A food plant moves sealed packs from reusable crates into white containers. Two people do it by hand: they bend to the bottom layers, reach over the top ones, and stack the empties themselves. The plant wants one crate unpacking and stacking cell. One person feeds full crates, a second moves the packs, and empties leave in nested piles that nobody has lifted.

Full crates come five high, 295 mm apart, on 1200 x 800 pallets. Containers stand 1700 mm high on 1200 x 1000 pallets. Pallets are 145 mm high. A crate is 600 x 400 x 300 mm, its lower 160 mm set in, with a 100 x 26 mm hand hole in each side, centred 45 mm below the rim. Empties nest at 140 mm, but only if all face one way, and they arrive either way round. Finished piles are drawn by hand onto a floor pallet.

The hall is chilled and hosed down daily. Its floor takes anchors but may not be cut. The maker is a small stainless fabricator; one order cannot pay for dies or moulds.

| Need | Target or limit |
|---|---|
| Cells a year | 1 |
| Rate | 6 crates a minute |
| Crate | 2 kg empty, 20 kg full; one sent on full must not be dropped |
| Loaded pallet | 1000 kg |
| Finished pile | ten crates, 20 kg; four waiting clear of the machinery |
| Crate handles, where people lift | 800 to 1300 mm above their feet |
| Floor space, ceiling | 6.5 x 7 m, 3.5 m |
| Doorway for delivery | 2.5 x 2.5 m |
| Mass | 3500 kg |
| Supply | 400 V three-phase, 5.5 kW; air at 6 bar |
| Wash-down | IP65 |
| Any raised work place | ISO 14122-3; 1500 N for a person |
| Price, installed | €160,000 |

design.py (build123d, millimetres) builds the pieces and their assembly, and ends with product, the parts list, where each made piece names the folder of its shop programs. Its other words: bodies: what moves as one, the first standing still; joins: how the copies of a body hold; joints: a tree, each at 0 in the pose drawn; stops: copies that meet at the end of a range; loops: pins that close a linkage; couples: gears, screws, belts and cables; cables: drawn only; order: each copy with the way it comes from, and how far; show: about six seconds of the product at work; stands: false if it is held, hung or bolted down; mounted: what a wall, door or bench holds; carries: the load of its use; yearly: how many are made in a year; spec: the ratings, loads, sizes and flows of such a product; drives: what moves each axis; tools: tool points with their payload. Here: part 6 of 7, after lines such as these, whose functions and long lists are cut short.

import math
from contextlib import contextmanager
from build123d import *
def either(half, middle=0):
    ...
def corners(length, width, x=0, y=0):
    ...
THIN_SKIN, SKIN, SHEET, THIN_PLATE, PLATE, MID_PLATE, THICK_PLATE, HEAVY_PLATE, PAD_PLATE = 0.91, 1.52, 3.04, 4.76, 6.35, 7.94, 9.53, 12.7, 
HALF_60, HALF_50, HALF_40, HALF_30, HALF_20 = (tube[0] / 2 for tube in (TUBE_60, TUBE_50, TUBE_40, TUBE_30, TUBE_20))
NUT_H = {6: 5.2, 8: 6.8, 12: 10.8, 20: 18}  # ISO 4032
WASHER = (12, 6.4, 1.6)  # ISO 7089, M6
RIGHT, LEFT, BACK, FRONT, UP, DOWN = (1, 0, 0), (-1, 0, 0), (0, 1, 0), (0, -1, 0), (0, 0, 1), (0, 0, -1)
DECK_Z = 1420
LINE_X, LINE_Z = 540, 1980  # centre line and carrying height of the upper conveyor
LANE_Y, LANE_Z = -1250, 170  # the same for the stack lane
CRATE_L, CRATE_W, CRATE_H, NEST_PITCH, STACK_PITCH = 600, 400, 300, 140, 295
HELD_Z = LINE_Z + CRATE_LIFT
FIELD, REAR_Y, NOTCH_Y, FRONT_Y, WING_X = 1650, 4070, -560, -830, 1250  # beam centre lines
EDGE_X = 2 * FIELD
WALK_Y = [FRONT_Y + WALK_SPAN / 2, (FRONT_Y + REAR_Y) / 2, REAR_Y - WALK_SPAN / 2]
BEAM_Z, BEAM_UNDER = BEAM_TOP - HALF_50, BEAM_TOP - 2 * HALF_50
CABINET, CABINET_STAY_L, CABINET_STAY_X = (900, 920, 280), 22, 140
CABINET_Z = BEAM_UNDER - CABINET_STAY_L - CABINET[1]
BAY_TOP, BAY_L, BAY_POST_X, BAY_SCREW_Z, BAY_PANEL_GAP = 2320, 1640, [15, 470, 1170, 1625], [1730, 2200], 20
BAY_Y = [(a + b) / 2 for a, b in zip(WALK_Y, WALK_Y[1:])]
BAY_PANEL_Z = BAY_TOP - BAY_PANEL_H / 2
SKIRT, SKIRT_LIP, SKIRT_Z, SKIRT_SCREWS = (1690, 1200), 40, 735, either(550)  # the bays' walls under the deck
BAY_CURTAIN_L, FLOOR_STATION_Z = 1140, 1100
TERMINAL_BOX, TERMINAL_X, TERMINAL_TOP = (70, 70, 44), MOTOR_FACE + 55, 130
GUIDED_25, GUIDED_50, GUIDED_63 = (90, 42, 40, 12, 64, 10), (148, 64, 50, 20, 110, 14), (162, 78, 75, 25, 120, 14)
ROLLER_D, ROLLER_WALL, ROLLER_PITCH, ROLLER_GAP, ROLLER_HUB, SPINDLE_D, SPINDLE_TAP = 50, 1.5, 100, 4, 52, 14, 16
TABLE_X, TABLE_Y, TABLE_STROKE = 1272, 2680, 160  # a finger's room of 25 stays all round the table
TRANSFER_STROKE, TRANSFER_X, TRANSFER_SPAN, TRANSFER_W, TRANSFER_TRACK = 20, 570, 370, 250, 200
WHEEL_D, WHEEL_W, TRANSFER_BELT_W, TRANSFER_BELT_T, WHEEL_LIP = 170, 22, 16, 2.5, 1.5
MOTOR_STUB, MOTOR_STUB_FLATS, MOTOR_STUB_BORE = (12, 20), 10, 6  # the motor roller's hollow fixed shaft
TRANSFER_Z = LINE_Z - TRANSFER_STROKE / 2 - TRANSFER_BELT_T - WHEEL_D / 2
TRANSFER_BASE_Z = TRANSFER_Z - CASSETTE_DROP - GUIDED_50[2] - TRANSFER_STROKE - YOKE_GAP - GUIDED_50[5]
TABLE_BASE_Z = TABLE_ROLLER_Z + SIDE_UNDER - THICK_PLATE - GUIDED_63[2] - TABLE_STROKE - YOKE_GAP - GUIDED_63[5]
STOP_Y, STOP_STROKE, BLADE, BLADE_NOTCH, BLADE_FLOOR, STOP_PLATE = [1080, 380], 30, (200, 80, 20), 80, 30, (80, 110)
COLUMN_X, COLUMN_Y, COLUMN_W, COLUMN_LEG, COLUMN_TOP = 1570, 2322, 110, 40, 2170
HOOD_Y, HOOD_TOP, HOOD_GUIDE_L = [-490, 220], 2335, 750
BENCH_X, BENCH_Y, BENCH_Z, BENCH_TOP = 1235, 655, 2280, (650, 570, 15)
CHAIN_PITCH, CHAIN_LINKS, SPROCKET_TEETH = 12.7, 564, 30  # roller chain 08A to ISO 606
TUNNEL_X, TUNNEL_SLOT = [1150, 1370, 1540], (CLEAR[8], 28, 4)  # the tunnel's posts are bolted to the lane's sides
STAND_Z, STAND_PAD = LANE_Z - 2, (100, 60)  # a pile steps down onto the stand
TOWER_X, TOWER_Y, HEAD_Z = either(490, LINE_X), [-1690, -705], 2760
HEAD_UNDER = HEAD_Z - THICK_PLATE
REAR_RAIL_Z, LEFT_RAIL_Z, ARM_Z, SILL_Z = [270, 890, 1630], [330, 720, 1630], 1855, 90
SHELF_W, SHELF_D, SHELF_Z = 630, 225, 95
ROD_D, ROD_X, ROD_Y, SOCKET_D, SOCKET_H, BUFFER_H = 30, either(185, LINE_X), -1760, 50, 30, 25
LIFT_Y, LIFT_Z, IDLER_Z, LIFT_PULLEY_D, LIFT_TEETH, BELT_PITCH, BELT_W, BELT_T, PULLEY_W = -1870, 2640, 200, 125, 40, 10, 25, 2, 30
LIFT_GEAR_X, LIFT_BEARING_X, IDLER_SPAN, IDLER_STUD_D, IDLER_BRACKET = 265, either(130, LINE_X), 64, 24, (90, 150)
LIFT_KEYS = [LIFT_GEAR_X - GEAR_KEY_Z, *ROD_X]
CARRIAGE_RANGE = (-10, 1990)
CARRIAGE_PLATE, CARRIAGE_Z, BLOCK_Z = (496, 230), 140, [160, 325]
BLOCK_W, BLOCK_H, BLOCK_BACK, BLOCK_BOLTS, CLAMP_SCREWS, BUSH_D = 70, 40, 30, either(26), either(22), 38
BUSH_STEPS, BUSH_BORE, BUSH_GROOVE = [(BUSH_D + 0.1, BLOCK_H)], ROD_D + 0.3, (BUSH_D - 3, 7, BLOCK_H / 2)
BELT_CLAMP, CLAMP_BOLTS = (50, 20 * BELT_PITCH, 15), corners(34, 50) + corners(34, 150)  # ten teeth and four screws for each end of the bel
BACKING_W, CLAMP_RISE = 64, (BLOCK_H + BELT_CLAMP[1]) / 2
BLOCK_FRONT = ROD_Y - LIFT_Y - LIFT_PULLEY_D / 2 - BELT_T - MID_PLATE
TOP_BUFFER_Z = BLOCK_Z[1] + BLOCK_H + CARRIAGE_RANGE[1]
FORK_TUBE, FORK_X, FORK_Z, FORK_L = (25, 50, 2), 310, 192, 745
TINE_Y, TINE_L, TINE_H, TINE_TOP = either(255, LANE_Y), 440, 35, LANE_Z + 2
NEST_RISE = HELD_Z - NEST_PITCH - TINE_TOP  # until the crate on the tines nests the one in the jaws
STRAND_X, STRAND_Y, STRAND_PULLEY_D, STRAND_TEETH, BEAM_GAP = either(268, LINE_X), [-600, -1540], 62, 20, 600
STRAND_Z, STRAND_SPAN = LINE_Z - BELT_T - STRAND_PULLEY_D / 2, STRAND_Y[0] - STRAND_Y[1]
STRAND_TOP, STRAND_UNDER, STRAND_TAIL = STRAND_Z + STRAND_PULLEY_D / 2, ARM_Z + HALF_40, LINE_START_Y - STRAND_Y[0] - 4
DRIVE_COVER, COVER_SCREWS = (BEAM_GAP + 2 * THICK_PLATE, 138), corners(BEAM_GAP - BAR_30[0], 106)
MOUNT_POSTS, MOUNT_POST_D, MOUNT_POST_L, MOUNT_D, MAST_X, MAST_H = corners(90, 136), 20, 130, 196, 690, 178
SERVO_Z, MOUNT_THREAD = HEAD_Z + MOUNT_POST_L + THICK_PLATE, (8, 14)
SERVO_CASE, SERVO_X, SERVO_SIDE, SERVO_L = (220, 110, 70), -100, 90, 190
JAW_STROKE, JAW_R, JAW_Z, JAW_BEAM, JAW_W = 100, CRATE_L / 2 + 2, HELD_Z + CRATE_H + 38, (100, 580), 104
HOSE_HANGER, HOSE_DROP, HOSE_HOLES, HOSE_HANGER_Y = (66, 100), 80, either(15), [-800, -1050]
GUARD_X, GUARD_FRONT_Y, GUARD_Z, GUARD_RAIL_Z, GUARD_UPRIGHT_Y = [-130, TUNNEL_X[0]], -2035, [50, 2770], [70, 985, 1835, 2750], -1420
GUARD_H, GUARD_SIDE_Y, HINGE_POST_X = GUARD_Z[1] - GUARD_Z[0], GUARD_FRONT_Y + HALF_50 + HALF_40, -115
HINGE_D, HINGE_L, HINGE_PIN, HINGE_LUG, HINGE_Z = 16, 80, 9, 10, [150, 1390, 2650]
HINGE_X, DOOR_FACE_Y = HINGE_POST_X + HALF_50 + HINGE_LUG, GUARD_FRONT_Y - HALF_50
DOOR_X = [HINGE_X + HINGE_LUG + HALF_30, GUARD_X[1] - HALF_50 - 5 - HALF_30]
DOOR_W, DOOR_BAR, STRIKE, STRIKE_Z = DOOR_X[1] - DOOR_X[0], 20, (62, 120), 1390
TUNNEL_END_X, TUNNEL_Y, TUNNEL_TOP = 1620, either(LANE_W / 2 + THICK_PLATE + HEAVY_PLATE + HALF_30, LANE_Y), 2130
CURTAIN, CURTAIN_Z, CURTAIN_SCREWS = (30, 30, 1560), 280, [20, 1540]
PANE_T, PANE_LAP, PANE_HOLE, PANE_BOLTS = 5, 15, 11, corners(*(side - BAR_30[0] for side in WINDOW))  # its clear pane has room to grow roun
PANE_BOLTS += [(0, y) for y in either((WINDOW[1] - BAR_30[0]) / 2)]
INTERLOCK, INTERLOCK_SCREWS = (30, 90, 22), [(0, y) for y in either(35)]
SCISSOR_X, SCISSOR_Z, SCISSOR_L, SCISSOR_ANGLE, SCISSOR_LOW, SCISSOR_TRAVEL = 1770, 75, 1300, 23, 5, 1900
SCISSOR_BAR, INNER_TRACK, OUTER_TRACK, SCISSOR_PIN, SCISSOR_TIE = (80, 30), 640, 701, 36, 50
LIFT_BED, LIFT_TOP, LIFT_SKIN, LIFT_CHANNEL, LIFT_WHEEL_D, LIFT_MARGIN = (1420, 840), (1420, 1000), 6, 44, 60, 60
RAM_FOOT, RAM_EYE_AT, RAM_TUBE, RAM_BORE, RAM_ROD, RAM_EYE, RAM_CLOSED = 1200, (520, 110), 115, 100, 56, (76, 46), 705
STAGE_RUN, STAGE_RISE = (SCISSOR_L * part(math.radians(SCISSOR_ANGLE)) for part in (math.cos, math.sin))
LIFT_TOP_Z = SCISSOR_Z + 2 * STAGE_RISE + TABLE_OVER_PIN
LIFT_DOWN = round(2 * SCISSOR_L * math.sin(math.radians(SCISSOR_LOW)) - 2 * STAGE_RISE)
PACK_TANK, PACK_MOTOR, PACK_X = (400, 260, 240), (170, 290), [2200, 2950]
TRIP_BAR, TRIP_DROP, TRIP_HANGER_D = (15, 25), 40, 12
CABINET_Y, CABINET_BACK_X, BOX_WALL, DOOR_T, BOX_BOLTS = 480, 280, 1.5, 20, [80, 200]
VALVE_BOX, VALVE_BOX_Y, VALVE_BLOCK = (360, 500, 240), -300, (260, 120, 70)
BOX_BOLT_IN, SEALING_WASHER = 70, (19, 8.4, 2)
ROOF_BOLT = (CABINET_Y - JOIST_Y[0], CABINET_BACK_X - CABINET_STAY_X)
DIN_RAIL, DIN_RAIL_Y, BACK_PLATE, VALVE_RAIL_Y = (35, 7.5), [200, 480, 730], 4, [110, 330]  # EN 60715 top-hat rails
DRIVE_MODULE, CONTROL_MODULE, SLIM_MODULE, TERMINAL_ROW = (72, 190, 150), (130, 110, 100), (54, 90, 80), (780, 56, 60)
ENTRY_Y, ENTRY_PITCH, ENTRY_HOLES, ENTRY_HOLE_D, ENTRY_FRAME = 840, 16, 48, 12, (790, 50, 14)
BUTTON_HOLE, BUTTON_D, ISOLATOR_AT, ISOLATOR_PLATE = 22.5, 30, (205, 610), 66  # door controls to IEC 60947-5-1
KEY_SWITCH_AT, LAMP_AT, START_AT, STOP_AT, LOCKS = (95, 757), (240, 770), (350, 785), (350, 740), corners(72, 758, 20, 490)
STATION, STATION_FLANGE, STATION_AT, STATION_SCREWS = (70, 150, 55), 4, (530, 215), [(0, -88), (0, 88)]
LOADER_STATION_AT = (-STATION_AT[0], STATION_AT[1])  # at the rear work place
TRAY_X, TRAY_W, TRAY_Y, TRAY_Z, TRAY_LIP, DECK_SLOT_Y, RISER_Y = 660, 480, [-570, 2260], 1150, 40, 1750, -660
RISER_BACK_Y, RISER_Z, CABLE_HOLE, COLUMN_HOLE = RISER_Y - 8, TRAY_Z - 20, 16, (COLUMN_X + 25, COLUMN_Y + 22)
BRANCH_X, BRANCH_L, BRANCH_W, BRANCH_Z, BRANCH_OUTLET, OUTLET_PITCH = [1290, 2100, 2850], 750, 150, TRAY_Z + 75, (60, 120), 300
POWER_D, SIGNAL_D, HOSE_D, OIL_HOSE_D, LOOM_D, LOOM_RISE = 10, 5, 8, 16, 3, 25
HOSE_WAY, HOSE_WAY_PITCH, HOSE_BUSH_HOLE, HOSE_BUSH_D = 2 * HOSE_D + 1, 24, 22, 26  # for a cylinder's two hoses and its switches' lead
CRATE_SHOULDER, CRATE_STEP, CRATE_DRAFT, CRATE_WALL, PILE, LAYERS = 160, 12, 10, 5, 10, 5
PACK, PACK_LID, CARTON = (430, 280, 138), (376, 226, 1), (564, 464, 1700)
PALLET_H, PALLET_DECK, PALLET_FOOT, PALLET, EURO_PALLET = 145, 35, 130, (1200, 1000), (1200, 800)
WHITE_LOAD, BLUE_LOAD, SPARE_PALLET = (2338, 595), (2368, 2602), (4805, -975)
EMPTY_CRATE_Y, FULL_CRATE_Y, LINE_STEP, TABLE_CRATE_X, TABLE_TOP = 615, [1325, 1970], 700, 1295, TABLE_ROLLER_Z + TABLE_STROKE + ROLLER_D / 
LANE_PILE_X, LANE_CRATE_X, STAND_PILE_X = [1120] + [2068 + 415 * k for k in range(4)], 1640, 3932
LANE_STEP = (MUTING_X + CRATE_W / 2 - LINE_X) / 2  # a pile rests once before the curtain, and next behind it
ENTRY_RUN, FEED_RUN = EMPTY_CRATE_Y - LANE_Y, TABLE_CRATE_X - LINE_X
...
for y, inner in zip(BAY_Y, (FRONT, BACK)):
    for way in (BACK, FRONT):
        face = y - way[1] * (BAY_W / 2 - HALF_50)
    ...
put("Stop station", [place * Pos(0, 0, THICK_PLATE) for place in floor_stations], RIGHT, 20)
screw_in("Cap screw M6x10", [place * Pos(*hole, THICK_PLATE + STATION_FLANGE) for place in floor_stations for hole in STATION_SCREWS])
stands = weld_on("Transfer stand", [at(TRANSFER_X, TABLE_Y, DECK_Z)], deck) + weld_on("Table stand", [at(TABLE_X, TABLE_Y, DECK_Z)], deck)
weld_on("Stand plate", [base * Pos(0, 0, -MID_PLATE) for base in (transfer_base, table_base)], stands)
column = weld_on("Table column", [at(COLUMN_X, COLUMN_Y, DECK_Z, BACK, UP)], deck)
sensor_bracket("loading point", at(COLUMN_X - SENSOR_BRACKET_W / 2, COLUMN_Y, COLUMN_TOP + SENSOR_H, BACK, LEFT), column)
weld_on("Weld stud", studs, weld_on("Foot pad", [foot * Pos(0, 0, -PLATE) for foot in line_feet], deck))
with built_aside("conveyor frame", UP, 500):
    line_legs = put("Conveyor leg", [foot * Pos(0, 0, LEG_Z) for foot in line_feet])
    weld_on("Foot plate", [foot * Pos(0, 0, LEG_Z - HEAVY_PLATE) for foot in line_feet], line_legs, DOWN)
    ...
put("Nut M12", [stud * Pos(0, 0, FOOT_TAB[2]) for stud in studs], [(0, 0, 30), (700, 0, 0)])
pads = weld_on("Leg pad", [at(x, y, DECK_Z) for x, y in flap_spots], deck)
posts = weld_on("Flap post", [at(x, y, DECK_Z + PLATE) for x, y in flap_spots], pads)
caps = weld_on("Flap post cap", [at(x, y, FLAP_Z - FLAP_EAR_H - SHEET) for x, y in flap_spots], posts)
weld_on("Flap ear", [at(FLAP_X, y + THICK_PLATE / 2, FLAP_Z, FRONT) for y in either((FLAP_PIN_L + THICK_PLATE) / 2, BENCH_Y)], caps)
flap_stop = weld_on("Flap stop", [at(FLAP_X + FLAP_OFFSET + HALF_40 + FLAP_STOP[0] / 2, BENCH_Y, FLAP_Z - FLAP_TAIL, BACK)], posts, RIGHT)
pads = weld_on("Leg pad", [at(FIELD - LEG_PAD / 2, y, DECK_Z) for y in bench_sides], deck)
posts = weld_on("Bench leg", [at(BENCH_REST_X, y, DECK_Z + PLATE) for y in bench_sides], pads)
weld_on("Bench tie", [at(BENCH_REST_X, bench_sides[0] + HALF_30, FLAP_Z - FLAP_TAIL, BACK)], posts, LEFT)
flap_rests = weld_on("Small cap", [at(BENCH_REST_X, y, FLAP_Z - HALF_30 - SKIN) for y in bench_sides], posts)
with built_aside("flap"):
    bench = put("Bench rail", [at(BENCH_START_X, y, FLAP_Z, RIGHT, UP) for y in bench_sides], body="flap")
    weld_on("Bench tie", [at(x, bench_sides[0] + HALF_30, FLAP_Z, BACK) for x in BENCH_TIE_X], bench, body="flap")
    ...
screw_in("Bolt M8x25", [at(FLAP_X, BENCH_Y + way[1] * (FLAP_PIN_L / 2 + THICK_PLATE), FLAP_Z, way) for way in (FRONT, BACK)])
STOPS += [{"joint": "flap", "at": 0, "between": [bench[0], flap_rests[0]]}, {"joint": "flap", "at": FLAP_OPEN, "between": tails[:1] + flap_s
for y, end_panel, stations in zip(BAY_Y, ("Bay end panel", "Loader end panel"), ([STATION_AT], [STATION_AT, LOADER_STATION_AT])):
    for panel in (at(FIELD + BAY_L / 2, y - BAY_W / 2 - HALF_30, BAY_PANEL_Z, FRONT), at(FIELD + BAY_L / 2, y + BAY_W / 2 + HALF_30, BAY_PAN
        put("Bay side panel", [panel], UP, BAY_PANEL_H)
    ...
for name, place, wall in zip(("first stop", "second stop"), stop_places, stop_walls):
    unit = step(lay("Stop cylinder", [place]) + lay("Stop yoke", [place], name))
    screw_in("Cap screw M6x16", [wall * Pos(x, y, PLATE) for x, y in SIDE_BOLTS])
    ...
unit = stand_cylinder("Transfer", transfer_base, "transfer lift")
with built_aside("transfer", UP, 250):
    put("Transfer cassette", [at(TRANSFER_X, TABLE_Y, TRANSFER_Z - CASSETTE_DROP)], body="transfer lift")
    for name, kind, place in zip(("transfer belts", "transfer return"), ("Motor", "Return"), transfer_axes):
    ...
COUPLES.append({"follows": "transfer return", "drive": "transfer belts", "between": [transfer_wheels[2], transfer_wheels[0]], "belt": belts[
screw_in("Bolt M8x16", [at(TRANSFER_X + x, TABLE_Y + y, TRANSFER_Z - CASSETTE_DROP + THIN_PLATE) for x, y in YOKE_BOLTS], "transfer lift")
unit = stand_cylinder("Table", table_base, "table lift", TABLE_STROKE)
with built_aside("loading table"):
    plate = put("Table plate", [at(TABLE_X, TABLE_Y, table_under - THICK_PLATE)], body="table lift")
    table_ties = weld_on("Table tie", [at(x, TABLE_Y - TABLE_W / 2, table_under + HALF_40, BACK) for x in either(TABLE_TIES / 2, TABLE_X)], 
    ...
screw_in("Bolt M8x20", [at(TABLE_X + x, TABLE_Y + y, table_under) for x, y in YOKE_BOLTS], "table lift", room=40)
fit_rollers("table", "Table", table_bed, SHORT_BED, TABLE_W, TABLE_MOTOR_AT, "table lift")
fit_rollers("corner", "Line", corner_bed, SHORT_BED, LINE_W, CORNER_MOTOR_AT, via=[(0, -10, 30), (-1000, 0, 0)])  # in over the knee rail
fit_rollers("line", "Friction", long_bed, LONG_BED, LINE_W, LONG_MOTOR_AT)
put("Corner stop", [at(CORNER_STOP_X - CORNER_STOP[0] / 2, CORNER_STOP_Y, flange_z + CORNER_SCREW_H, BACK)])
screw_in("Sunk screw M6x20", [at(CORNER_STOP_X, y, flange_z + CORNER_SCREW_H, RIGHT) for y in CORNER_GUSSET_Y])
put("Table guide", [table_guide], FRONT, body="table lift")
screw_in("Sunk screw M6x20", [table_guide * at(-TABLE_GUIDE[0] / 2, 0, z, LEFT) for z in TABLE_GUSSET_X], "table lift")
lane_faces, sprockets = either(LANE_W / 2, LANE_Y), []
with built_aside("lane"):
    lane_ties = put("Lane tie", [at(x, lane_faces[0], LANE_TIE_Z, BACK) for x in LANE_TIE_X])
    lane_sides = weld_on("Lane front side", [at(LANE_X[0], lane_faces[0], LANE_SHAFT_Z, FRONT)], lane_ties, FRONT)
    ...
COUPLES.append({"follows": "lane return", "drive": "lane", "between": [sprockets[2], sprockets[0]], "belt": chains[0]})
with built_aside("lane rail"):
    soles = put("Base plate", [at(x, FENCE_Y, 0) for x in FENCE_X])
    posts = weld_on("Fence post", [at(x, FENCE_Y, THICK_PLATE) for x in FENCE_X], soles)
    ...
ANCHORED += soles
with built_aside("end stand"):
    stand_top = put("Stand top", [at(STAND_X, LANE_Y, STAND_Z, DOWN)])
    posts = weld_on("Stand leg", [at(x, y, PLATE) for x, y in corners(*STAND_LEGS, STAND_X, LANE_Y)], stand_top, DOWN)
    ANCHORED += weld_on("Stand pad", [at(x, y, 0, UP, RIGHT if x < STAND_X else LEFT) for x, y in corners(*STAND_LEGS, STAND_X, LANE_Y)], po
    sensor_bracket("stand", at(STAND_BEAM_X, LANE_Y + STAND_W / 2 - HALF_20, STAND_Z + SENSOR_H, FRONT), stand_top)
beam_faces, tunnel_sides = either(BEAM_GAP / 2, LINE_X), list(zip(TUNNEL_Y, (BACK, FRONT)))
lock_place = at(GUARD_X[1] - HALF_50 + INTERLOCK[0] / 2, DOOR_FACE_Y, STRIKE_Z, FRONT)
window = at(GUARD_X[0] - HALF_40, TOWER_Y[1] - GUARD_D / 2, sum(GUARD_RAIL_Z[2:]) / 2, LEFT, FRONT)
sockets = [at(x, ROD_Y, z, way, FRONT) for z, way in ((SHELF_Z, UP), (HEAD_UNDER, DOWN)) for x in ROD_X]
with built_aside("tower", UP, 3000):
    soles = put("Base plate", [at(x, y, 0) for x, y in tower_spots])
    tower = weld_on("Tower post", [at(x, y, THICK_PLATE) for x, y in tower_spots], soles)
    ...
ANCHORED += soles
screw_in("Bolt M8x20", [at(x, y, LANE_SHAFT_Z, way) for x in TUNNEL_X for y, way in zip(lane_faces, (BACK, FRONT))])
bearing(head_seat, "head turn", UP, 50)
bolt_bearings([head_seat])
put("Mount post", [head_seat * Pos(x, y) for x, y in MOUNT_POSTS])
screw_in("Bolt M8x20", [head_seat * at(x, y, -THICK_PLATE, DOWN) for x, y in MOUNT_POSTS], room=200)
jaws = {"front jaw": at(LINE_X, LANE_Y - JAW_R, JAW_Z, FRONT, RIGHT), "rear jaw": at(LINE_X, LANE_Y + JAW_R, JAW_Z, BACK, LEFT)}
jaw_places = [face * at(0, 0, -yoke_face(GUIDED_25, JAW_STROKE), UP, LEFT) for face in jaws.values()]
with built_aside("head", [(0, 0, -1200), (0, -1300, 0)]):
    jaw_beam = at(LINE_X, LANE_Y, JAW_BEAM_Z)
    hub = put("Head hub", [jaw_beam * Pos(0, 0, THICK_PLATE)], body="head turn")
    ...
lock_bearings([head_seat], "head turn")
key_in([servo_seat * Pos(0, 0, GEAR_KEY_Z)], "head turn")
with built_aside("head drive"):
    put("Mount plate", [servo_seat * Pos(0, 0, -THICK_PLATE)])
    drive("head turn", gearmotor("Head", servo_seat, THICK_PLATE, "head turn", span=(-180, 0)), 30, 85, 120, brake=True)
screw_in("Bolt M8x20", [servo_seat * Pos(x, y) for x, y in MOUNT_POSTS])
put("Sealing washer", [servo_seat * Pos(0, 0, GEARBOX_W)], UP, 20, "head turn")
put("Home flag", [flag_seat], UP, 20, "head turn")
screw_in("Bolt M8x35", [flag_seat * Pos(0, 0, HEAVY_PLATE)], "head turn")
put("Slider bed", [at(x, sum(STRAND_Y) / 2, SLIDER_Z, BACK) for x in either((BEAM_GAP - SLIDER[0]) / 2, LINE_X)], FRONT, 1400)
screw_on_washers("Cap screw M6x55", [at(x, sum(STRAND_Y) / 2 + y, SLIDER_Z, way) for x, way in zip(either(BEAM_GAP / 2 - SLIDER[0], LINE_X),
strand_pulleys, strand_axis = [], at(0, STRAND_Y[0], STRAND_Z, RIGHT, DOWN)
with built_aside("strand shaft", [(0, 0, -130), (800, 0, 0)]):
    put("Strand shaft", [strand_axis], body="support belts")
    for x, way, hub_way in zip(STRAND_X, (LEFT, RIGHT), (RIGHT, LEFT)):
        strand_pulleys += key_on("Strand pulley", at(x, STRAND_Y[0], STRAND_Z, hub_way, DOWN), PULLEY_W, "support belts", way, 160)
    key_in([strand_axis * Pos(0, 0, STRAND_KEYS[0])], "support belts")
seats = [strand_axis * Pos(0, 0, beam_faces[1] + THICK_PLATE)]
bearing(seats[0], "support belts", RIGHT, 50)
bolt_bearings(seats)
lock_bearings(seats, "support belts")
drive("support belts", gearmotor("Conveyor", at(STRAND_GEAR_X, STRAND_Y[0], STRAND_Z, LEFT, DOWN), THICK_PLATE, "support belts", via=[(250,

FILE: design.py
for name, x, out, pulley in zip(("left strand idler", "right strand idler"), STRAND_X, (LEFT, RIGHT), strand_pulleys):
    place = at(x, STRAND_Y[1], STRAND_Z, out)
    unit = step(lay("Strand idler", [place], name) + lay("Strand idler stud", [place]), FRONT)
    screw_in("Bolt M10x25", [place * Pos(0, 0, IDLER_SPAN / 2 + THICK_PLATE)])
    joint(name, "hinge", "frame", at(x, STRAND_Y[1], STRAND_Z, LEFT))
    belts = put("Strand belt", [at(x, STRAND_Y[1], STRAND_Z, RIGHT)], "wound")  # laid round both wheels, and closed by its pins
    COUPLES.append({"follows": name, "drive": "support belts", "between": [unit[0], pulley], "belt": belts[0]})
cover = at(LINE_X, STRAND_Y[0], STRAND_UNDER, DOWN)
put("Drive cover", [cover], [(0, 0, -130), (700, 0, 0), (0, 400, 0)])
screw_in("Button screw M6x10", [cover * Pos(x, y, SKIN) for x, y in COVER_SCREWS])

# Carriage and its drive
blocks, plate_y = [at(x, ROD_Y, z) for z in BLOCK_Z for x in ROD_X], ROD_Y + BLOCK_BACK + MID_PLATE
with built_aside("carriage", [(0, 0, 400), (0, -1200, 0)]):
    plate = put("Carriage plate", [at(LINE_X, plate_y, CARRIAGE_Z, FRONT)], body="carriage")
    arm = weld_on("Fork arm", [at(FORK_X, plate_y, FORK_Z + FORK_TUBE[1] / 2, BACK)], plate, BACK, body="carriage")
    tines = weld_on("Tine", [at(FORK_X - FORK_TUBE[0] / 2, y + THICK_PLATE / 2, TINE_TOP, FRONT) for y in TINE_Y], arm, DOWN, body="carriage")
    guide_blocks = put("Guide block", blocks, FRONT, body="carriage")
    join(put("Guide bush", blocks, UP, 50, "carriage"), guide_blocks, "press")
    screw_in("Set screw M6x16", [block * at(BUSH_GROOVE[0] / 2 + 16, 0, BLOCK_H / 2, RIGHT) for block in blocks], "carriage")
    screw_in("Bolt M8x20", [block * at(x, BLOCK_BACK + MID_PLATE, BLOCK_H / 2, BACK) for block in blocks for x in BLOCK_BOLTS], "carriage")
buffers = put("Buffer", [at(x, ROD_Y, SHELF_Z + SOCKET_H) for x in ROD_X], FRONT, 400) + put("Buffer", [at(x, ROD_Y, TOP_BUFFER_Z) for x in ROD_X], FRONT, 400)
collars = [at(x, ROD_Y, TOP_BUFFER_Z + BUFFER_H, UP, FRONT) for x in ROD_X]
put("Rod socket", collars, FRONT, 400)
join(buffers, put("Guide rod", [at(x, ROD_Y, SHELF_Z) for x in ROD_X], UP, HEAD_Z) * 2, "press")
for these, way in ((sockets[:2], [(0, -300, 0)]), (sockets[2:] + collars, [(0, 0, -100)])):
    screw_in("Set screw M8x10", [socket * at(ROD_D / 2 + 10, 0, SOCKET_H * 0.6, RIGHT) for socket in these], via=way)
lift_axis, lift_pulleys = at(0, LIFT_Y, LIFT_Z, RIGHT, DOWN), []
seats = [at(x, LIFT_Y, LIFT_Z, way, across) for x, way, across in zip(LIFT_BEARING_X, (RIGHT, LEFT), (DOWN, UP))]
with built_aside("lift shaft", DOWN, 200):
    put("Lift shaft", [lift_axis], body="lift shaft")
    for seat, x, way in zip(seats, ROD_X, (LEFT, RIGHT)):
        bearing(seat, "lift shaft", way, 300)
        lift_pulleys += key_on("Lift pulley", at(x, LIFT_Y, LIFT_Z, way, DOWN), PULLEY_W, "lift shaft", way, 200)
    key_in([lift_axis * Pos(0, 0, LIFT_KEYS[0])], "lift shaft")
    lock_bearings(seats, "lift shaft")
bolt_bearings(seats)
lift_unit = gearmotor("Lift", at(LIFT_GEAR_X, LIFT_Y, LIFT_Z, LEFT, DOWN), THICK_PLATE, "lift shaft")
for name, x, pulley in zip(("left lift idler", "right lift idler"), ROD_X, lift_pulleys):
    place, clamp = at(x, LIFT_Y, IDLER_Z, LEFT, UP), at(x, ROD_Y - BLOCK_FRONT, BLOCK_Z[1] + BLOCK_H / 2, FRONT)
    unit = step(lay("Lift idler", [place], name) + lay("Lift idler stud", [place]), FRONT)
    screw_in("Bolt M10x25", [place * at(0, 0, way[2] * (IDLER_SPAN / 2 + MID_PLATE), way) for way in (UP, DOWN)])
    joint(name, "hinge", "frame", place)
    put("Belt backing", [clamp], FRONT, 30, "carriage")
    screw_in("Cap screw M6x20", [clamp * Pos(side, 0, MID_PLATE) for side in CLAMP_SCREWS], "carriage")
    belts = put("Lift belt", [place], "wound")
    clamps = put("Belt clamp", [clamp * Pos(0, CLAMP_RISE, MID_PLATE + BELT_T)], FRONT, 30, "carriage")
    screw_in("Cap screw M8x25", [clamp * Pos(side, CLAMP_RISE + z, MID_PLATE + BELT_T + BELT_CLAMP[2]) for side, z in CLAMP_BOLTS], "carriage")
    COUPLES.append({"follows": name, "drive": "lift shaft", "between": [unit[0], pulley], "belt": belts[0]})
joint("carriage", "slide", "frame", at(LINE_X, ROD_Y, CARRIAGE_Z), CARRIAGE_RANGE)  # empty, from buffer to buffer; each crate on the tines takes NEST_PITCH off its stroke
COUPLES.insert(-2, {"follows": "lift shaft", "drive": "carriage", "ratio": -360 / (LIFT_TEETH * BELT_PITCH), "between": [lift_pulleys[1], clamps[0]], "belt": belts[0]})
drive("carriage", lift_unit, 780, 1400, 600, brake=True)

# A crate in the jaws, and one on the tines
opened = {copy: [v * JAW_STROKE for v in axis_of(face)] for name, face in jaws.items() for copy in BODIES[name]}
step(lay("Crate", [at(LINE_X, LANE_Y, HELD_Z, UP, BACK)], "held crate"), [(0, 0, -NEST_RISE), (1500, 0, 0)], aside=opened)
# It hangs on the fingers and turns with the head until the jaws open; its slide is the way down on the pile
joint("held crate", "slide", "frame", at(LINE_X, LANE_Y, HELD_Z, DOWN), (0, NEST_RISE), loose=True, after=JAWS_OPEN)
join(put("Crate", [at(LINE_X, LANE_Y, TINE_TOP, UP, BACK)], [(0, 0, 5), (1500, 0, 0)], body="carriage") * 2, tines, "rests")

# Pallet lifts: 141 kN in the ram is 14 kN at the table in the lowest position
lift_tables, ram_ports, switch_boxes = [], [], {}
for name, y, inward in zip(("white lift", "blue lift"), BAY_Y, (BACK, FRONT)):
    pin = {(i, k): at(SCISSOR_X + i * STAGE_RUN, y, SCISSOR_Z + k * STAGE_RISE, BACK) for i in (0, 0.5, 1) for k in (0, 0.5, 1, 1.5, 2)}
    rising, falling = Rot(0, -SCISSOR_ANGLE, 0), Rot(0, 0, 180) * Rot(0, -SCISSOR_ANGLE, 0)
    unit = lay("Lift bed", [Pos(pin[0, 0].position)])
    for arm, foot, tilt, pivot, on in (("Lower inner", (0, 0), rising, (0, 0), None), ("Lower outer", (1, 0), falling, (0.5, 0.5), "lower inner"),
                                       ("Upper outer", (1, 1), falling, (1, 1), "lower inner"), ("Upper inner", (0, 1), rising, (0.5, 1.5), "upper outer")):
        unit += lay(f"{arm} scissor", [Pos(pin[foot].position) * tilt], f"{name} {arm.lower()}")
        joint(f"{name} {arm.lower()}", "hinge", f"{name} {on}" if on else "frame", pin[pivot])
    lift_tables += lay("Lift table", [Pos(pin[0, 2].position)], name)
    heel, eye = Vector(SCISSOR_X + RAM_FOOT, y, SCISSOR_Z), (Pos(pin[0, 0].position) * rising * Pos(RAM_EYE_AT[0], 0, RAM_EYE_AT[1])).position
    lean = Rot(0, -math.degrees(math.atan2(eye.Z - heel.Z, eye.X - heel.X)), 0)
    ram = lay("Ram barrel", [Pos(heel) * lean], f"{name} barrel") + lay("Ram rod", [Pos(eye) * lean], f"{name} ram")
    ram_ports.append((f"{name} barrel", Pos(heel) * lean * Pos(RAM_TUBE, 0)))
    switch_boxes[name] = at(SCISSOR_X, y + inward[1] * ((OUTER_TRACK + SCISSOR_BAR[1] + 1) / 2 + LIFT_CHANNEL), SCISSOR_Z, inward)
    switches = lay("Trip frame", [Pos(pin[0, 2].position)], name) + lay("Lift switch box", [switch_boxes[name]])
    step(unit + lift_tables[-1:] + ram + switches, RIGHT, FIELD)
    ANCHORED += unit[:1]
    joint(name, "slide", "frame", Pos(pin[0, 2].position), (LIFT_DOWN, LIFT_DOWN + SCISSOR_TRAVEL))
    joint(f"{name} barrel", "hinge", "frame", at(*heel, BACK))
    joint(f"{name} ram", "slide", f"{name} barrel", at(*eye, tuple(eye - heel), BACK), (RAM_CLOSED - (eye - heel).length, RAM_CLOSED + 405 - (eye - heel).length))
    for a, b, point in ((f"{name} upper outer", name, pin[0, 2].position), (f"{name} upper inner", f"{name} lower outer", pin[0, 1].position), (f"{name} ram", f"{name} lower inner", eye)):
        LOOPS.append({"between": [a, b], "at": list(point), "axis": BACK})
    drive(name, ram, 14000, 15500, 80, brake=True)  # the brake is the power pack's check valve
ANCHORED += put("Power pack", [at(x, WALK_Y[1], 0) for x in PACK_X], LEFT, 100)

# Cabinet and valve box
cabinet, valve_box = (at(CABINET_BACK_X, y, CABINET_Z, LEFT, FRONT) for y in (CABINET_Y, VALVE_BOX_Y))
for piece, box, size, modules in (
        ("Cabinet", cabinet, CABINET, [("Inverter", [-300, -200, -100, 0, 100, 200], DIN_RAIL_Y[0]), ("Servo amplifier", [300], DIN_RAIL_Y[0]),
                                       ("Circuit breaker", [-350, -290], DIN_RAIL_Y[1]), ("Contactor", [-176, -64], DIN_RAIL_Y[1]),
                                       ("Safety contactor", [-232, -120, -8], DIN_RAIL_Y[1]), ("Safety controller", [50], DIN_RAIL_Y[1]),
                                       ("Power supply", [170], DIN_RAIL_Y[1]), ("Controller", [330], DIN_RAIL_Y[1]), ("Terminal row", [0], DIN_RAIL_Y[2])]),
        ("Valve box", valve_box, VALVE_BOX, [("Air unit", [0], VALVE_RAIL_Y[0]), ("Valve terminal", [0], VALVE_RAIL_Y[1])])):
    shell = put(piece, [box], LEFT, 350)
    bolts = [box * at(x, BOX_WALL, z, BACK) for x in either(size[0] / 2 - BOX_BOLT_IN) for z in BOX_BOLTS]
    seal_bolts("Bolt M8x45", bolts)
    if piece == "Cabinet":
        seal_bolts("Bolt M8x16", [box * at(ROOF_BOLT[0], size[1] - BOX_WALL, ROOF_BOLT[1], FRONT)])
    put("Nut M8", [bolt * Pos(0, 0, -BOX_WALL - 2 * HALF_30 - NUT_H[8]) for bolt in bolts], DOWN, 20)
    for name, spots, rail in modules:
        join(put(name, [box * Pos(x, rail, BACK_PLATE) for x in spots], LEFT, 350), shell, "clamp")
put("Valve box door", [valve_box * Pos(0, 0, VALVE_BOX[2])], LEFT)
door_face = cabinet * Pos(0, 0, CABINET[2] + DOOR_T)
with built_aside("cabinet door", LEFT):
    put("Cabinet door", [cabinet * Pos(0, 0, CABINET[2])])
    put("Isolator plate", [door_face * Pos(*ISOLATOR_AT)], LEFT)
    put("Isolator handle", [door_face * Pos(*ISOLATOR_AT, BACK_PLATE)], LEFT)
    put("Isolator switch", [door_face * Pos(*ISOLATOR_AT, -BOX_WALL)], RIGHT)
    for piece, spot in (("Key switch", KEY_SWITCH_AT), ("Pilot lamp", LAMP_AT), ("Start button", START_AT), ("Stop button", STOP_AT)):
        put(piece, [door_face * Pos(*spot)], LEFT)
        put("Contact block", [door_face * Pos(*spot, -BOX_WALL)], RIGHT)

# Sensors
join(put("Cable bush", [at(*COLUMN_HOLE, DECK_Z)], UP, COLUMN_TOP), ["Slotted deck panel-1"], "press")
for place in SENSORS.values():
    put("Photocell", [place], axis_of(place, DOWN), 20)
curtains = [at(TUNNEL_X[1], y, CURTAIN_Z, UP, way) * Pos(HALF_30 + CURTAIN[0] / 2, 0) for y, way in tunnel_sides]
for place in curtains:
    put("Light curtain", [place], axis_of(place, RIGHT), 300)
screw_in("Cap screw M6x40", [place * at(CURTAIN[0] / 2, 0, z, RIGHT) for place in curtains for z in CURTAIN_SCREWS])

# Earth leads of platform, lane and tower
for place in EARTHS.values():
    put("Ring lug", [place], axis_of(place), 20)
    screw_in("Cap screw M6x10", [place * Pos(0, 0, WASHER[2])])

# Guard pane
put("Guard pane", [window], LEFT)
seal_bolts("Bolt M8x20", [window * Pos(x, y, PANE_T) for x, y in PANE_BOLTS])

# Guard door
keeper_place = at(DOOR_X[1], DOOR_FACE_Y, STRIKE_Z, FRONT)
with built_aside("door", UP, HINGE_L / 2):
    stiles = put("Door stile", [at(x, DOOR_FACE_Y + HALF_30, GUARD_Z[0]) for x in DOOR_X], body="door")
    weld_on("Door bar", [at(DOOR_X[0] + HALF_30, DOOR_FACE_Y + HALF_30, z, RIGHT) for z in either((GUARD_H - DOOR_BAR) / 2, sum(GUARD_Z) / 2)], stiles, FRONT, body="door")
    weld_on("Hinge socket half", [at(HINGE_X, DOOR_FACE_Y, z) for z in HINGE_Z], stiles, FRONT, body="door")
    weld_on("Door mesh", [at(DOOR_X[0] + HALF_30, DOOR_FACE_Y + HALF_30 - DOOR_BAR / 2, GUARD_Z[0], FRONT)], stiles, FRONT, body="door")
    weld_on("Lock pad", [keeper_place], stiles, FRONT, body="door")
for piece, place, body in (("Door interlock", lock_place, "frame"), ("Door keeper", keeper_place, "door")):
    put(piece, [place * Pos(0, 0, THICK_PLATE)], FRONT, body=body)
    screw_in("Cap screw M6x30", [place * Pos(x, y, THICK_PLATE + INTERLOCK[2]) for x, y in INTERLOCK_SCREWS], body)
joint("door", "hinge", "frame", at(HINGE_X, DOOR_FACE_Y, HINGE_Z[1], DOWN), (0, 180), lifts_off=True)
STOPS += [{"joint": "door", "at": 0, "between": stiles[1:] + strike}, {"joint": "door", "at": 180, "between": [stiles[0], door_posts[0]]}]

# Supply: 400 V three-phase, 16 A, by the mains cable to the terminal row, the door isolator and two breakers.
# 400 V rail: six inverters (2.2 A each) feed the table, corner, line, support belt, lane and lift gearmotors, the servo amplifier the head,
#   and two pairs of contactors in series the power packs (4.8 A each, one at a time), each by its own 1.5 mm2 cable with earth. Lift and head cables carry their brakes.
# 24 V rail: the 10 A supply feeds controller, safety controller, valve terminal (1 A), curtains and sensors (1.2 A).
# Safe 24 V, from the safety controller's four outputs: one for safe torque off; one for each lift's two contactor coils and its lowering valve (1.4 A);
#   one for the third safety contactor, which feeds the dump valve and the transfer's motor roller (2.5 A, 5 A at its peak).
#   The contactors' mirror contacts come back to three inputs: one that has welded bars the reset.
# Inputs; the lift's encoder goes to its inverter, the head's to its amplifier.
#   "crate way" reads the notch at one end of a crate's foot, and the head turns it left or right to nest; "pile top" checks the pile's height before each nesting.
#   "corner" and "tower head" see the crate about 20 before its stop, and the belts run on for 0.3 s; "stand" holds the lane while a pile is on the end stand.
#   "head home" sees the flag on the spindle; only then, with the jaws open and the pile down, do the support belts take a crate in.
#   As they start, the second stop lets the next one go: it waits on the friction rollers with its front on the standing belts, 90 or more short of the head's swing.
# Stop circuit: the cabinet's stop button, the five stop stations, door interlock and the tower's light curtain go to the safety controller in two channels.
#   It takes the torque off inverters and amplifier and cuts the safe 24 V: the brakes and the lowering valves close.
#   The two stations on the blue bay's end panel are in series at the terminal row, channel by channel.
#   A lift's trip frame, limit switches and bay curtain go there too, and cut its own two contactors and lowering valve until it is reset at the bay's mouth.
# Muting: both cells stand inside the guard, 295 and 45 before the curtain, each with its own cable to the safety controller.
#   It mutes only if they are cut in that order and the lane runs, until the curtain is clear again, and for 4 s at most. A pile at rest cuts the first cell alone.
# Ways: from the riser tray the cables are tied to the tower's mesh and rails; the lifts, the mains and the works air go by the branch tray.
# Heat: the sealed cabinet sheds its 260 W through 2.7 m2 of wall, 26 K over the chilled room.
# Earth: platform, lane and tower each have a 6 mm2 lead from the terminal row to a tab of their own.
# Air: works air passes filter, regulator (6 bar) and dump valve to the valve terminal, and goes on by two hoses to each cylinder.
power_units = ("Inverter", "Servo amplifier", "Contactor")
power_breaker, control_breaker = terminals("Circuit breaker", -1)
loom(terminals("Isolator switch", -1), None)
loom(terminals("Isolator switch", 1), terminals("Circuit breaker", 1))

(*pump_feeds, safe_feed), (*pump_links, safe_rail) = (terminals("Safety contactor", side) for side in (1, -1))
loom([power_breaker], terminals("Inverter", 1) + terminals("Servo amplifier", 1) + pump_feeds)
for link, contactor in zip(pump_links, terminals("Contactor", 1)):
    loom([link], [contactor])
loom(terminals("Power supply", 1, 20), [safe_feed])
loom([safe_rail], None)
loom([control_breaker], terminals("Power supply", -1))
loom(terminals("Power supply", 1), terminals("Controller", 1, -40) + terminals("Safety controller", 1, 15))
loom(terminals("Safety controller", -1), [end for piece in (*power_units, "Safety contactor") for end in terminals(piece, 1, -22)])
loom(terminals("Contactor", -1, 22) + terminals("Safety contactor", -1, 22), terminals("Safety controller", -1, 15))  # mirror contacts
loom(terminals("Controller", -1, 40), [end for piece in power_units for end in terminals(piece, 1, 22)])
loom([end for piece in power_units for end in terminals(piece, -1)] + terminals("Controller", 1) + terminals("Safety controller", 1, -15), None)
loom(terminals("Contact block", 1)[:3], terminals("Controller", 1, 50))
loom(terminals("Contact block", 1, -10)[:3], terminals("Power supply", 1, -20))
for pole in either(5):
    loom(terminals("Contact block", -1, 2 * pole)[3:], terminals("Safety controller", 1, pole))
from_cabinet(POWER_D, RISER_Y, [("z", 1480), ("x", -102), ("z", mesh_gap(2740)), *into(TERMINALS["lift shaft"].position, "yzx")])
from_cabinet(SIGNAL_D, RISER_Y, [("z", 1495), ("x", -90), ("z", mesh_gap(2740)), *into(TERMINALS["lift shaft"].position + Vector(0, 0, 20), "yzx")])
for k, name in enumerate(("tower head", "pile top", "carriage top")):
    from_cabinet(SIGNAL_D, RISER_Y, [("z", 1520 - 6 * k), ("x", -14 - 6 * k), ("z", mesh_gap(ARM_Z)), *into(plug_of(name), "yzx")])
from_cabinet(POWER_D, RISER_Y, [("z", 1535), ("x", 30), *into(TERMINALS["support belts"].position + Vector(0, 12, 0), "zyx")])
from_cabinet(POWER_D, RISER_Y, [("z", 1070), ("x", -20), ("z", mesh_gap(230)), *into(TERMINALS["lane"].position + Vector(0, -12, TERMINAL_BOX[1] / 2), "yxz")])
from_cabinet(SIGNAL_D, RISER_Y, [("z", 1090), ("x", -104), ("z", mesh_gap(100)), ("y", LIFT_Y - 85), *into(plug_of("carriage home"), "zxy")])
under_beams = BEAM_UNDER - 8
from_cabinet(SIGNAL_D, COLUMN_HOLE[1], [("z", under_beams), ("x", COLUMN_HOLE[0]), *into(plug_of("loading point"), "z"), ("y", COLUMN_Y - 75), *into(plug_of("loading point"), "xy")])
servo_plug = Vector(LINE_X + SERVO_X, LANE_Y + SERVO_SIDE, SERVO_Z + SERVO_CASE[2] + SERVO_L - 50)
from_cabinet(POWER_D, RISER_Y, [("z", 1560), ("x", 1090), ("z", HEAD_Z + 20), ("y", LANE_Y + 170), *into(servo_plug, "xzy")])
from_cabinet(SIGNAL_D, RISER_Y, [("z", 1545), ("x", 1100), ("z", HEAD_Z + 20), ("y", LANE_Y), ("x", MAST_X + 80), *into(plug_of("head home"), "zx")])
from_cabinet(SIGNAL_D, RISER_Y, [("z", 1500), ("x", 1180), ("z", 2175), *into((lock_place * Pos(0, INTERLOCK[1] / 2, THICK_PLATE + INTERLOCK[2] / 2)).position, "yxz")])
for k, place in enumerate(curtains):
    from_cabinet(SIGNAL_D, RISER_Y, [("z", 1515 + 15 * k), ("x", 1122 - 10 * k), ("z", mesh_gap(2120)), *into((place * Pos(0, 0, CURTAIN[2])).position, "yxz")])
for k, name in enumerate(("muting 1", "muting 2", "lane step")):
    from_cabinet(SIGNAL_D, RISER_Y, [("z", 1492 - 6 * k), ("x", 1187 + 6 * k), ("z", TUNNEL_TOP + 12), ("y", plug_of(name).Y - 25), *into(plug_of(name), "zxy")])
for k, name in enumerate(("lane end", "stand")):
    beside_lane = [("z", 156 + 6 * k), ("y", TUNNEL_Y[1] + 24), ("x", TUNNEL_END_X + 30), ("y", lane_faces[1] + 16), ("x", plug_of(name).X - 50), ("y", plug_of(name).Y + 25)]
    from_cabinet(SIGNAL_D, RISER_Y, [("z", 1095 + 6 * k), ("x", 1180 + 6 * k), *beside_lane, *into(plug_of(name), "zxy")])
for place, side in zip(floor_stations, (-1, 1)):
    gland = (place * Pos(side * (HALF_50 + 4), STATION[1] / 2, THICK_PLATE + STATION[2] / 2)).position
    from_cabinet(SIGNAL_D, min(gland.Y, TRAY_Y[1]), [("z", under_beams), ("x", FIELD - 40), *into(gland, "yxz")])
for name in ("line", "corner"):
    from_cabinet(POWER_D, DECK_SLOT_Y, [("z", 1480), *into(TERMINALS[name].position + Vector(12, 0, -TERMINAL_BOX[1] / 2), "xyz")])
for k, name in enumerate(("first stop", "second stop")):
    from_cabinet(SIGNAL_D, DECK_SLOT_Y, [("z", 1450 + 8 * k), ("x", 105), *into(plug_of(name), "yzx")])
from_cabinet(SIGNAL_D, DECK_SLOT_Y, [("z", 1466), ("x", 105), ("y", HOOD_Y[1] - 100), *into(plug_of("crate way"), "zyx")])
from_cabinet(SIGNAL_D, DECK_SLOT_Y, [("z", 1450), ("x", 130), ("y", plug_of("corner").Y + 25), *into(plug_of("corner"), "zxy")])
from_cabinet(SIGNAL_D, DECK_SLOT_Y, [("z", 1500), ("x", TRANSFER_X - TRANSFER_SPAN / 2), ("y", 2330), ("z", 1780)],
             [["transfer lift", [TRANSFER_X - TRANSFER_SPAN / 2, TABLE_Y - TRANSFER_W / 2 - MOTOR_STUB[1], TRANSFER_Z], BACK]])
table_plug = TERMINALS["table"].position
from_cabinet(POWER_D, DECK_SLOT_Y, [("z", 1520), ("x", 790), ("y", table_plug.Y - 12), ("x", 1100)], [["table lift", list(table_plug + Vector(0, -12, -TERMINAL_BOX[1] / 2 - drop)), UP] for drop in (60, 0)])
for d, side in ((POWER_D, -12), (SIGNAL_D, 12)):
    for x in PACK_X:
        by_branch(d, [("x", x - PACK_TANK[0] / 4), ("z", 2 * PACK_TANK[2]), ("y", WALK_Y[1] + side), ("z", PACK_TANK[2] + TERMINAL_BOX[2])])
for name, box in switch_boxes.items():
    by_branch(SIGNAL_D, into((box * Pos(25, 0, TERMINAL_BOX[2])).position, "xzy"))
    # The trip frame's lead is clipped along the scissors, from pin to pin
    foot, out = (box * Pos(0, 0, TERMINAL_BOX[2] / 2)).position, Vector(axis_of(box))
    first, second = Vector(STAGE_RUN, 0, STAGE_RISE), Vector(-STAGE_RUN, 0, STAGE_RISE)
    hanger = Vector(foot.X, BAY_Y[name == "blue lift"], foot.Z + 2 * STAGE_RISE) + out * (LIFT_TOP[1] - TRIP_BAR[0] - TRIP_HANGER_D) / 2
    clips = [("frame", foot + Vector(TERMINAL_BOX[0] / 2, 0, 0), Vector(RIGHT)), *((f"{name} lower inner", foot + first * part, first) for part in (0.15, 0.88)),
             *((f"{name} upper outer", foot + first + second * part, second) for part in (0.12, 0.9)), (name, hanger, out)]
    CABLES.append({"d": SIGNAL_D, "finish": SHEATH, "through": [[body, list(point), list(way.normalized())] for body, point, way in clips]})
for k, (y, bar) in enumerate(zip(BAY_Y, PLACES["Bay curtain"])):
    top = plug_of(f"top layer {k + 1}")
    by_branch(SIGNAL_D, [("x", FIELD + 34), ("z", under_beams), *into((FIELD - SKIN, y - STATION_AT[0], BAY_PANEL_Z + STATION_AT[1]), "yzx")])
    by_branch(SIGNAL_D, [("x", FIELD + 40), ("z", under_beams), ("y", top.Y - 95), ("z", BAY_TOP - 45), ("x", top.X - 50), ("z", BAY_TOP + 15), ("y", top.Y + 45), *into(top, "xzy")])
    by_branch(SIGNAL_D, [("x", EDGE_X - 2 * HALF_50), ("z", under_beams), *into((bar * Pos((SKIRT_LIP - CURTAIN[0]) / 2, 0, BAY_CURTAIN_L / 2)).position, "yxz")])
by_branch(SIGNAL_D, [("x", FIELD + 28), ("z", under_beams), ("y", BAY_Y[1] - LOADER_STATION_AT[0]), ("z", BAY_PANEL_Z + LOADER_STATION_AT[1]), ("x", FIELD - SKIN)])
lugs = {name: (place * Pos(0, 1.5 * WASHER[0], WASHER[2] / 2)).position for name, place in EARTHS.items()}
from_cabinet(SIGNAL_D, NOTCH_Y + 60, into(lugs["platform"], "zxy"), finish=EARTH_WIRE)
from_cabinet(SIGNAL_D, RISER_Y + 25, [("z", 1060), *into(lugs["tower"], "xyz")], finish=EARTH_WIRE)
from_cabinet(SIGNAL_D, RISER_Y, [("z", mesh_gap(214)), ("x", 690), *into(lugs["lane"], "yxz")], finish=EARTH_WIRE)
by_branch(POWER_D, [("x", EDGE_X)])  # mains
for x, side, (barrel, port) in zip(PACK_X, (-1, 1), ram_ports):  # hydraulic hoses: they enter each bed at the bay's closed end
    lay_cable(OIL_HOSE_D, (x - PACK_TANK[0] / 4, WALK_Y[1] + side * TERMINAL_BOX[1] / 2, PACK_TANK[2] + TERMINAL_BOX[2] / 2),
              [("y", WALK_Y[1] + side * PACK_TANK[1]), ("z", OIL_HOSE_D), ("x", FIELD + 42), ("y", port.position.Y - side * 200), ("x", port.position.X - 250)],
              [[barrel, list(port.position - Vector(0, side * out, 0)), [0, side, 0]] for out in (RAM_TUBE, RAM_TUBE / 2)])
valve_top = (CABINET_BACK_X - BACK_PLATE - VALVE_BLOCK[2] / 2, VALVE_BOX_Y + 4 * HOSE_WAY_PITCH, CABINET_Z + VALVE_RAIL_Y[1] + VALVE_BLOCK[1] / 2)
from_cabinet(HOSE_D, RISER_Y, [("z", CABINET_Z + VALVE_BOX[1] - 40), *into(valve_top, "yxz")])
inlet, outlet, dump_valve = ((valve_box * Pos(x, VALVE_RAIL_Y[0] + y, BACK_PLATE + VALVE_BLOCK[2] / 2)).position for x, y in ((CONTROL_MODULE[0] / 2, 0), (-CONTROL_MODULE[0] / 2, 0), (0, CONTROL_MODULE[1] / 2)))
beside_valves = VALVE_BLOCK[0] / 2 + 4 * HOSE_D
lay_cable(HOSE_D, inlet, [("y", VALVE_BOX_Y - beside_valves), ("z", CABINET_Z + VALVE_BOX[1] - 40), ("y", VALVE_BOX_Y - 3 * HOSE_WAY_PITCH), ("x", CABINET_BACK_X + 50), ("z", CABINET_Z + ENTRY_Y),
                          ("x", next_lane("tray", HOSE_D)), ("z", TRAY_Z + 12), ("y", next_lane("branch", HOSE_D)), ("z", BRANCH_Z + 12), ("x", EDGE_X)], finish=AIR_HOSE)  # works air
lay_cable(HOSE_D, outlet, [("y", VALVE_BOX_Y + beside_valves), ("z", CABINET_Z + VALVE_RAIL_Y[1]), ("y", VALVE_BOX_Y + VALVE_BLOCK[0] / 2)], finish=AIR_HOSE)
lay_cable(LOOM_D, dump_valve, [("z", CABINET_Z + VALVE_RAIL_Y[1] - VALVE_BLOCK[1] / 2)])
for k, place in enumerate(stop_places):
    from_valve_box(k - 3, DECK_SLOT_Y, [("z", 1600 + 12 * k), *into(place.position, "xyz")])
from_valve_box(-1, DECK_SLOT_Y, [("z", 1630), ("x", TRANSFER_X), ("y", TABLE_Y - 200), ("z", TRANSFER_BASE_Z + 20), ("y", TABLE_Y - GUIDED_50[1] / 2)])
from_valve_box(0, DECK_SLOT_Y, [("z", 1545), ("y", TABLE_Y - 250), ("x", TABLE_X), ("z", TABLE_BASE_Z + 30), ("y", TABLE_Y - GUIDED_63[1] / 2)])
for k, (place, side) in enumerate(zip(jaw_places, HOSE_HOLES)):  # tied in their hangers, with a loop between for the head's half turn
    port, eye = (place * Pos(GUIDED_25[0] / 2 * (1 - 2 * k), 0, 40)).position, (hose_eye * Pos(side, 0)).position
    loop = [(eye + Vector(0, 0, 120), DOWN), (eye, DOWN), (Vector(eye.X, (eye.Y + port.Y) / 2, JAW_Z - 10), axis_of(place)), (port - Vector(20, 0, 0), RIGHT), (port, RIGHT)]
    from_valve_box(k + 1, RISER_Y + 25, [("z", 1580 + 12 * k), ("x", 980 - 12 * k), ("z", 2580 + 12 * k), ("x", LINE_X + side), ("z", HEAD_UNDER - HOSE_DROP), ("y", HOSE_HANGER_Y[1])],
                   [["head turn", list(point), way] for point, way in loop])

# Loaded pallets on the lifts
on_pallet = LIFT_TOP_Z + PALLET_H
for name, table, (x, y), base, piece, size, floor in (("white lift", lift_tables[0], WHITE_LOAD, "Pallet", "Carton stack", (CARTON[0] + 4, CARTON[1] + 4), CARTON[2] - 2 * PACK[2]),
                                                      ("blue lift", lift_tables[1], BLUE_LOAD, "Euro pallet", "Crate stack", (CRATE_L + 14, CRATE_W + 28), (LAYERS - 1) * STACK_PITCH + CRATE_WALL)):
    under = put(base, [at(x, y, LIFT_TOP_Z)], body=name)
    stacks = put(piece, [at(*spot, on_pallet) for spot in corners(*size, x, y)], body=name)
    join(under + stacks, [table] + under * len(stacks), "rests")
    fill(stacks, [at(*spot, on_pallet + floor) for spot in corners(*size, x, y)], name)

# Crates on the rollers
fill(convey("table crate", "Crate", at(TABLE_CRATE_X, TABLE_Y, TABLE_TOP), LEFT, FEED_RUN, "table lift"), [at(TABLE_CRATE_X, TABLE_Y, TABLE_TOP + CRATE_WALL)], "table crate")
put("Crate", [at(LINE_X, EMPTY_CRATE_Y, LINE_Z)], body="empty crate")
# It runs level into the jaws, whose fingers lift it over the stops before the head turns it: one rising slide with a turn
joint("empty crate", "turn-slide", "frame", at(LINE_X, EMPTY_CRATE_Y, LINE_Z, (0, -ENTRY_RUN, HELD_Z - LINE_Z)), loose=True,
      about=UP, range={"slide": [0, ENTRY_RUN], "turn": [0, 90]}, after={**JAWS_OPEN, "held crate": NEST_RISE, "head turn": -90, "empty crate.slide": ENTRY_RUN})
ahead = {"empty crate.slide": LINE_STEP}
for name, y in zip(("first full crate", "second full crate"), FULL_CRATE_Y):
    fill(convey(name, "Crate", at(LINE_X, y, LINE_Z), FRONT, LINE_STEP, after=ahead), [at(LINE_X, y, LINE_Z + CRATE_WALL)], name)
    ahead = {**ahead, name: LINE_STEP}
fill(bench_top, [at(BENCH_X + 60, BENCH_Y - 30, BENCH_Z)], "flap", "Pack", 1)

# Piles on lane, end stand and pallet
queue = {"stand pile": SPARE_PILES[2][0] - STAND_PILE_X}
for k, x in enumerate(sorted([*LANE_PILE_X, LANE_CRATE_X], reverse=True)):
    convey(f"pile {k + 1}", "Crate" if x == LANE_CRATE_X else "Crate pile", at(x, LANE_Y, LANE_Z, UP, BACK), RIGHT, LANE_STEP, after=queue, way_in=None)
    queue = {**queue, f"pile {k + 1}": LANE_STEP}
step([name for pile in list(queue)[1:] for name in BODIES[pile]], RIGHT, 1000)
convey("stand pile", "Crate pile", at(STAND_PILE_X, LANE_Y, STAND_Z, UP, BACK), RIGHT, queue["stand pile"])  # a worker draws it level onto the pallet
spare = put("Pallet", [at(*SPARE_PALLET, 0, UP, BACK)])
join(put("Crate pile", [at(x, y, PALLET_H, UP, BACK) for x, y in SPARE_PILES]), spare, "rests")

# Operators
for (x, y, facing), panel in zip(OPERATORS, ("Deck panel-1", "Wide deck panel-1")):
    place = at(x, y, DECK_Z, UP, facing)
    figure = [lay(f"Figure {part}", [place])[0] for part in ("legs", "body", "head", "hair")]
    step(figure + lay("Figure hand", [place * Plane(mirrored(WRIST, side), z_dir=Vector(mirrored(WRIST, side)) - Vector(mirrored(ELBOW, side))).location * Pos(0, 0, LIMB_END) for side in (-1, 1)]))
    join(figure[:1], [panel], "rests")

# One cycle: the stand is cleared, the lane steps a pile through the curtain, the tower nests the turned crate, the line steps on, the table feeds it, and the head takes and turns the next crate
SHOW = [
    {"move": {"stand pile": queue["stand pile"]}, "seconds": 0.5},
    {"move": {"table lift": -TABLE_STROKE, "transfer lift": TRANSFER_STROKE, "lane": rolled(LANE_STEP, SPROCKET_TEETH * CHAIN_PITCH / math.pi), **queue}, "seconds": 1},
    {"move": {"carriage": NEST_RISE}, "seconds": 1.2},
    {"move": JAWS_OPEN, "seconds": 0.3},
    {"move": {"carriage": 0, "held crate": NEST_RISE, "line": -rolled(LINE_STEP, ROLLER_D), **ahead,
              "table crate": FEED_RUN, "table": -rolled(FEED_RUN, ROLLER_D), "transfer belts": -rolled(FEED_RUN, WHEEL_D + 2 * TRANSFER_BELT_T)}, "seconds": 1.6},
    {"move": {"head turn": -90, "first stop": STOP_STROKE, "second stop": STOP_STROKE, "corner": -rolled(LINE_STEP, ROLLER_D)}, "seconds": 0.7},
    {"move": {"empty crate.slide": ENTRY_RUN, "line": -rolled(ENTRY_RUN, ROLLER_D), "support belts": -rolled(ENTRY_RUN - LINE_STEP, STRAND_PULLEY_D + 2 * BELT_T),
              "blue lift": STACK_PITCH, "white lift": -STACK_PITCH}, "seconds": 1.6},
    {"move": dict.fromkeys(JAWS_OPEN, 0), "seconds": 0.3},
    {"move": {"head turn": 0, "empty crate.turn": 90}, "seconds": 0.9},
]

if __name__ == "__main__":
    assembly = Compound(children=[
        *copies("Left beam", make_left_beam()),  # Left beam
        *copies("Middle beam", make_middle_beam()),  # Middle beam
        *copies("Cross beam", make_cross_beam()),  # Cross beam
        *copies("Walkway beam", make_walkway_beam()),  # Walkway beam
        *copies("Deck rib", make_deck_rib()),  # Deck rib
        *copies("Splice pad", make_splice_pad()),  # Splice pad
        *copies("Splice plate", make_splice_plate()),  # Splice plate
        *copies("Edge beam", make_edge_beam()),  # Edge beam
        *copies("Wing beam", make_wing_beam()),  # Wing beam
        *copies("Wing tie", make_wing_tie()),  # Wing tie
        *copies("Platform leg", make_platform_leg()),  # Platform leg
        *copies("Bay leg", make_bay_leg()),  # Bay leg
        *copies("Front tie", make_front_tie()),  # Front tie
        *copies("Cabinet tie", make_cabinet_tie()),  # Cabinet tie
        *copies("Rear tie", make_rear_tie()),  # Rear tie
        *copies("Knee brace", make_knee_brace()),  # Knee brace
        *copies("Foot plate", make_foot_plate()),  # Foot plate
        *copies("Levelling foot", make_levelling_foot()),  # Levelling foot
        *copies("Deck panel", make_deck_panel()),  # Deck panel
        *copies("Slotted deck panel", make_slotted_deck_panel()),  # Slotted deck panel
        *copies("Walkway panel", make_walkway_panel()),  # Walkway panel
        *copies("Wide deck panel", make_wide_deck_panel()),  # Wide deck panel
        *copies("Wing deck panel", make_wing_deck_panel()),  # Wing deck panel
        *copies("Post pad", make_post_pad()),  # Post pad
        *copies("Post foot", make_post_foot()),  # Post foot
        *copies("Rail post", make_rail_post()),  # Rail post
        *copies("Left handrail", make_left_handrail()),  # Left handrail
        *copies("Rear handrail", make_rear_handrail()),  # Rear handrail
        *copies("Front handrail", make_front_handrail()),  # Front handrail
        *copies("Rail cap", make_rail_cap()),  # Rail cap
        *copies("Rail spigot", make_rail_spigot()),  # Rail spigot
        *copies("Small cap", make_small_cap()),  # Small cap
        *copies("Left knee rail", make_left_knee_rail()),  # Left knee rail
        *copies("Rear knee rail", make_rear_knee_rail()),  # Rear knee rail
        *copies("Front knee rail", make_front_knee_rail()),  # Front knee rail
        *copies("End knee rail", make_end_knee_rail()),  # End knee rail
        *copies("Knee rail elbow", make_knee_rail_elbow()),  # Knee rail elbow
        *copies("Left toe board", make_left_toe_board()),  # Left toe board
        *copies("Rear toe board", make_rear_toe_board()),  # Rear toe board
        *copies("Front toe board", make_front_toe_board()),  # Front toe board
        *copies("End toe board", make_end_toe_board()),  # End toe board
        *copies("Stringer", make_stringer()),  # Stringer
        *copies("Tread", make_tread()),  # Tread
        *copies("Stair sole", make_stair_sole()),  # Stair sole
        *copies("Stair post", make_stair_post()),  # Stair post
        *copies("Newel post", make_newel_post()),  # Newel post
        *copies("Newel cap", make_newel_cap()),  # Newel cap
        *copies("Landing post", make_landing_post()),  # Landing post
        *copies("Stair handrail", make_stair_handrail()),  # Stair handrail
        *copies("Stair knee rail", make_stair_knee_rail()),  # Stair knee rail
        *copies("Bay post", make_bay_post()),  # Bay post
        *copies("Bay corner post", make_bay_corner_post()),  # Bay corner post
        *copies("Bay side rail", make_bay_side_rail()),  # Bay side rail
        *copies("Bay end rail", make_bay_end_rail()),  # Bay end rail
        *copies("Rail seat", make_rail_seat()),  # Rail seat
        *copies("Bay side panel", make_bay_side_panel()),  # Bay side panel
        *copies("Bay end panel", make_bay_end_panel()),  # Bay end panel
        *copies("Loader end panel", make_loader_end_panel()),  # Loader end panel
        *copies("Bay skirt", make_bay_skirt()),  # Bay skirt
        *copies("Bay end mesh", make_bay_end_mesh()),  # Bay end mesh
        *copies("Cage hanger", make_cage_hanger()),  # Cage hanger
        *copies("Cage side rail", make_cage_side_rail()),  # Cage side rail
        *copies("Cage end rail", make_cage_end_rail()),  # Cage end rail
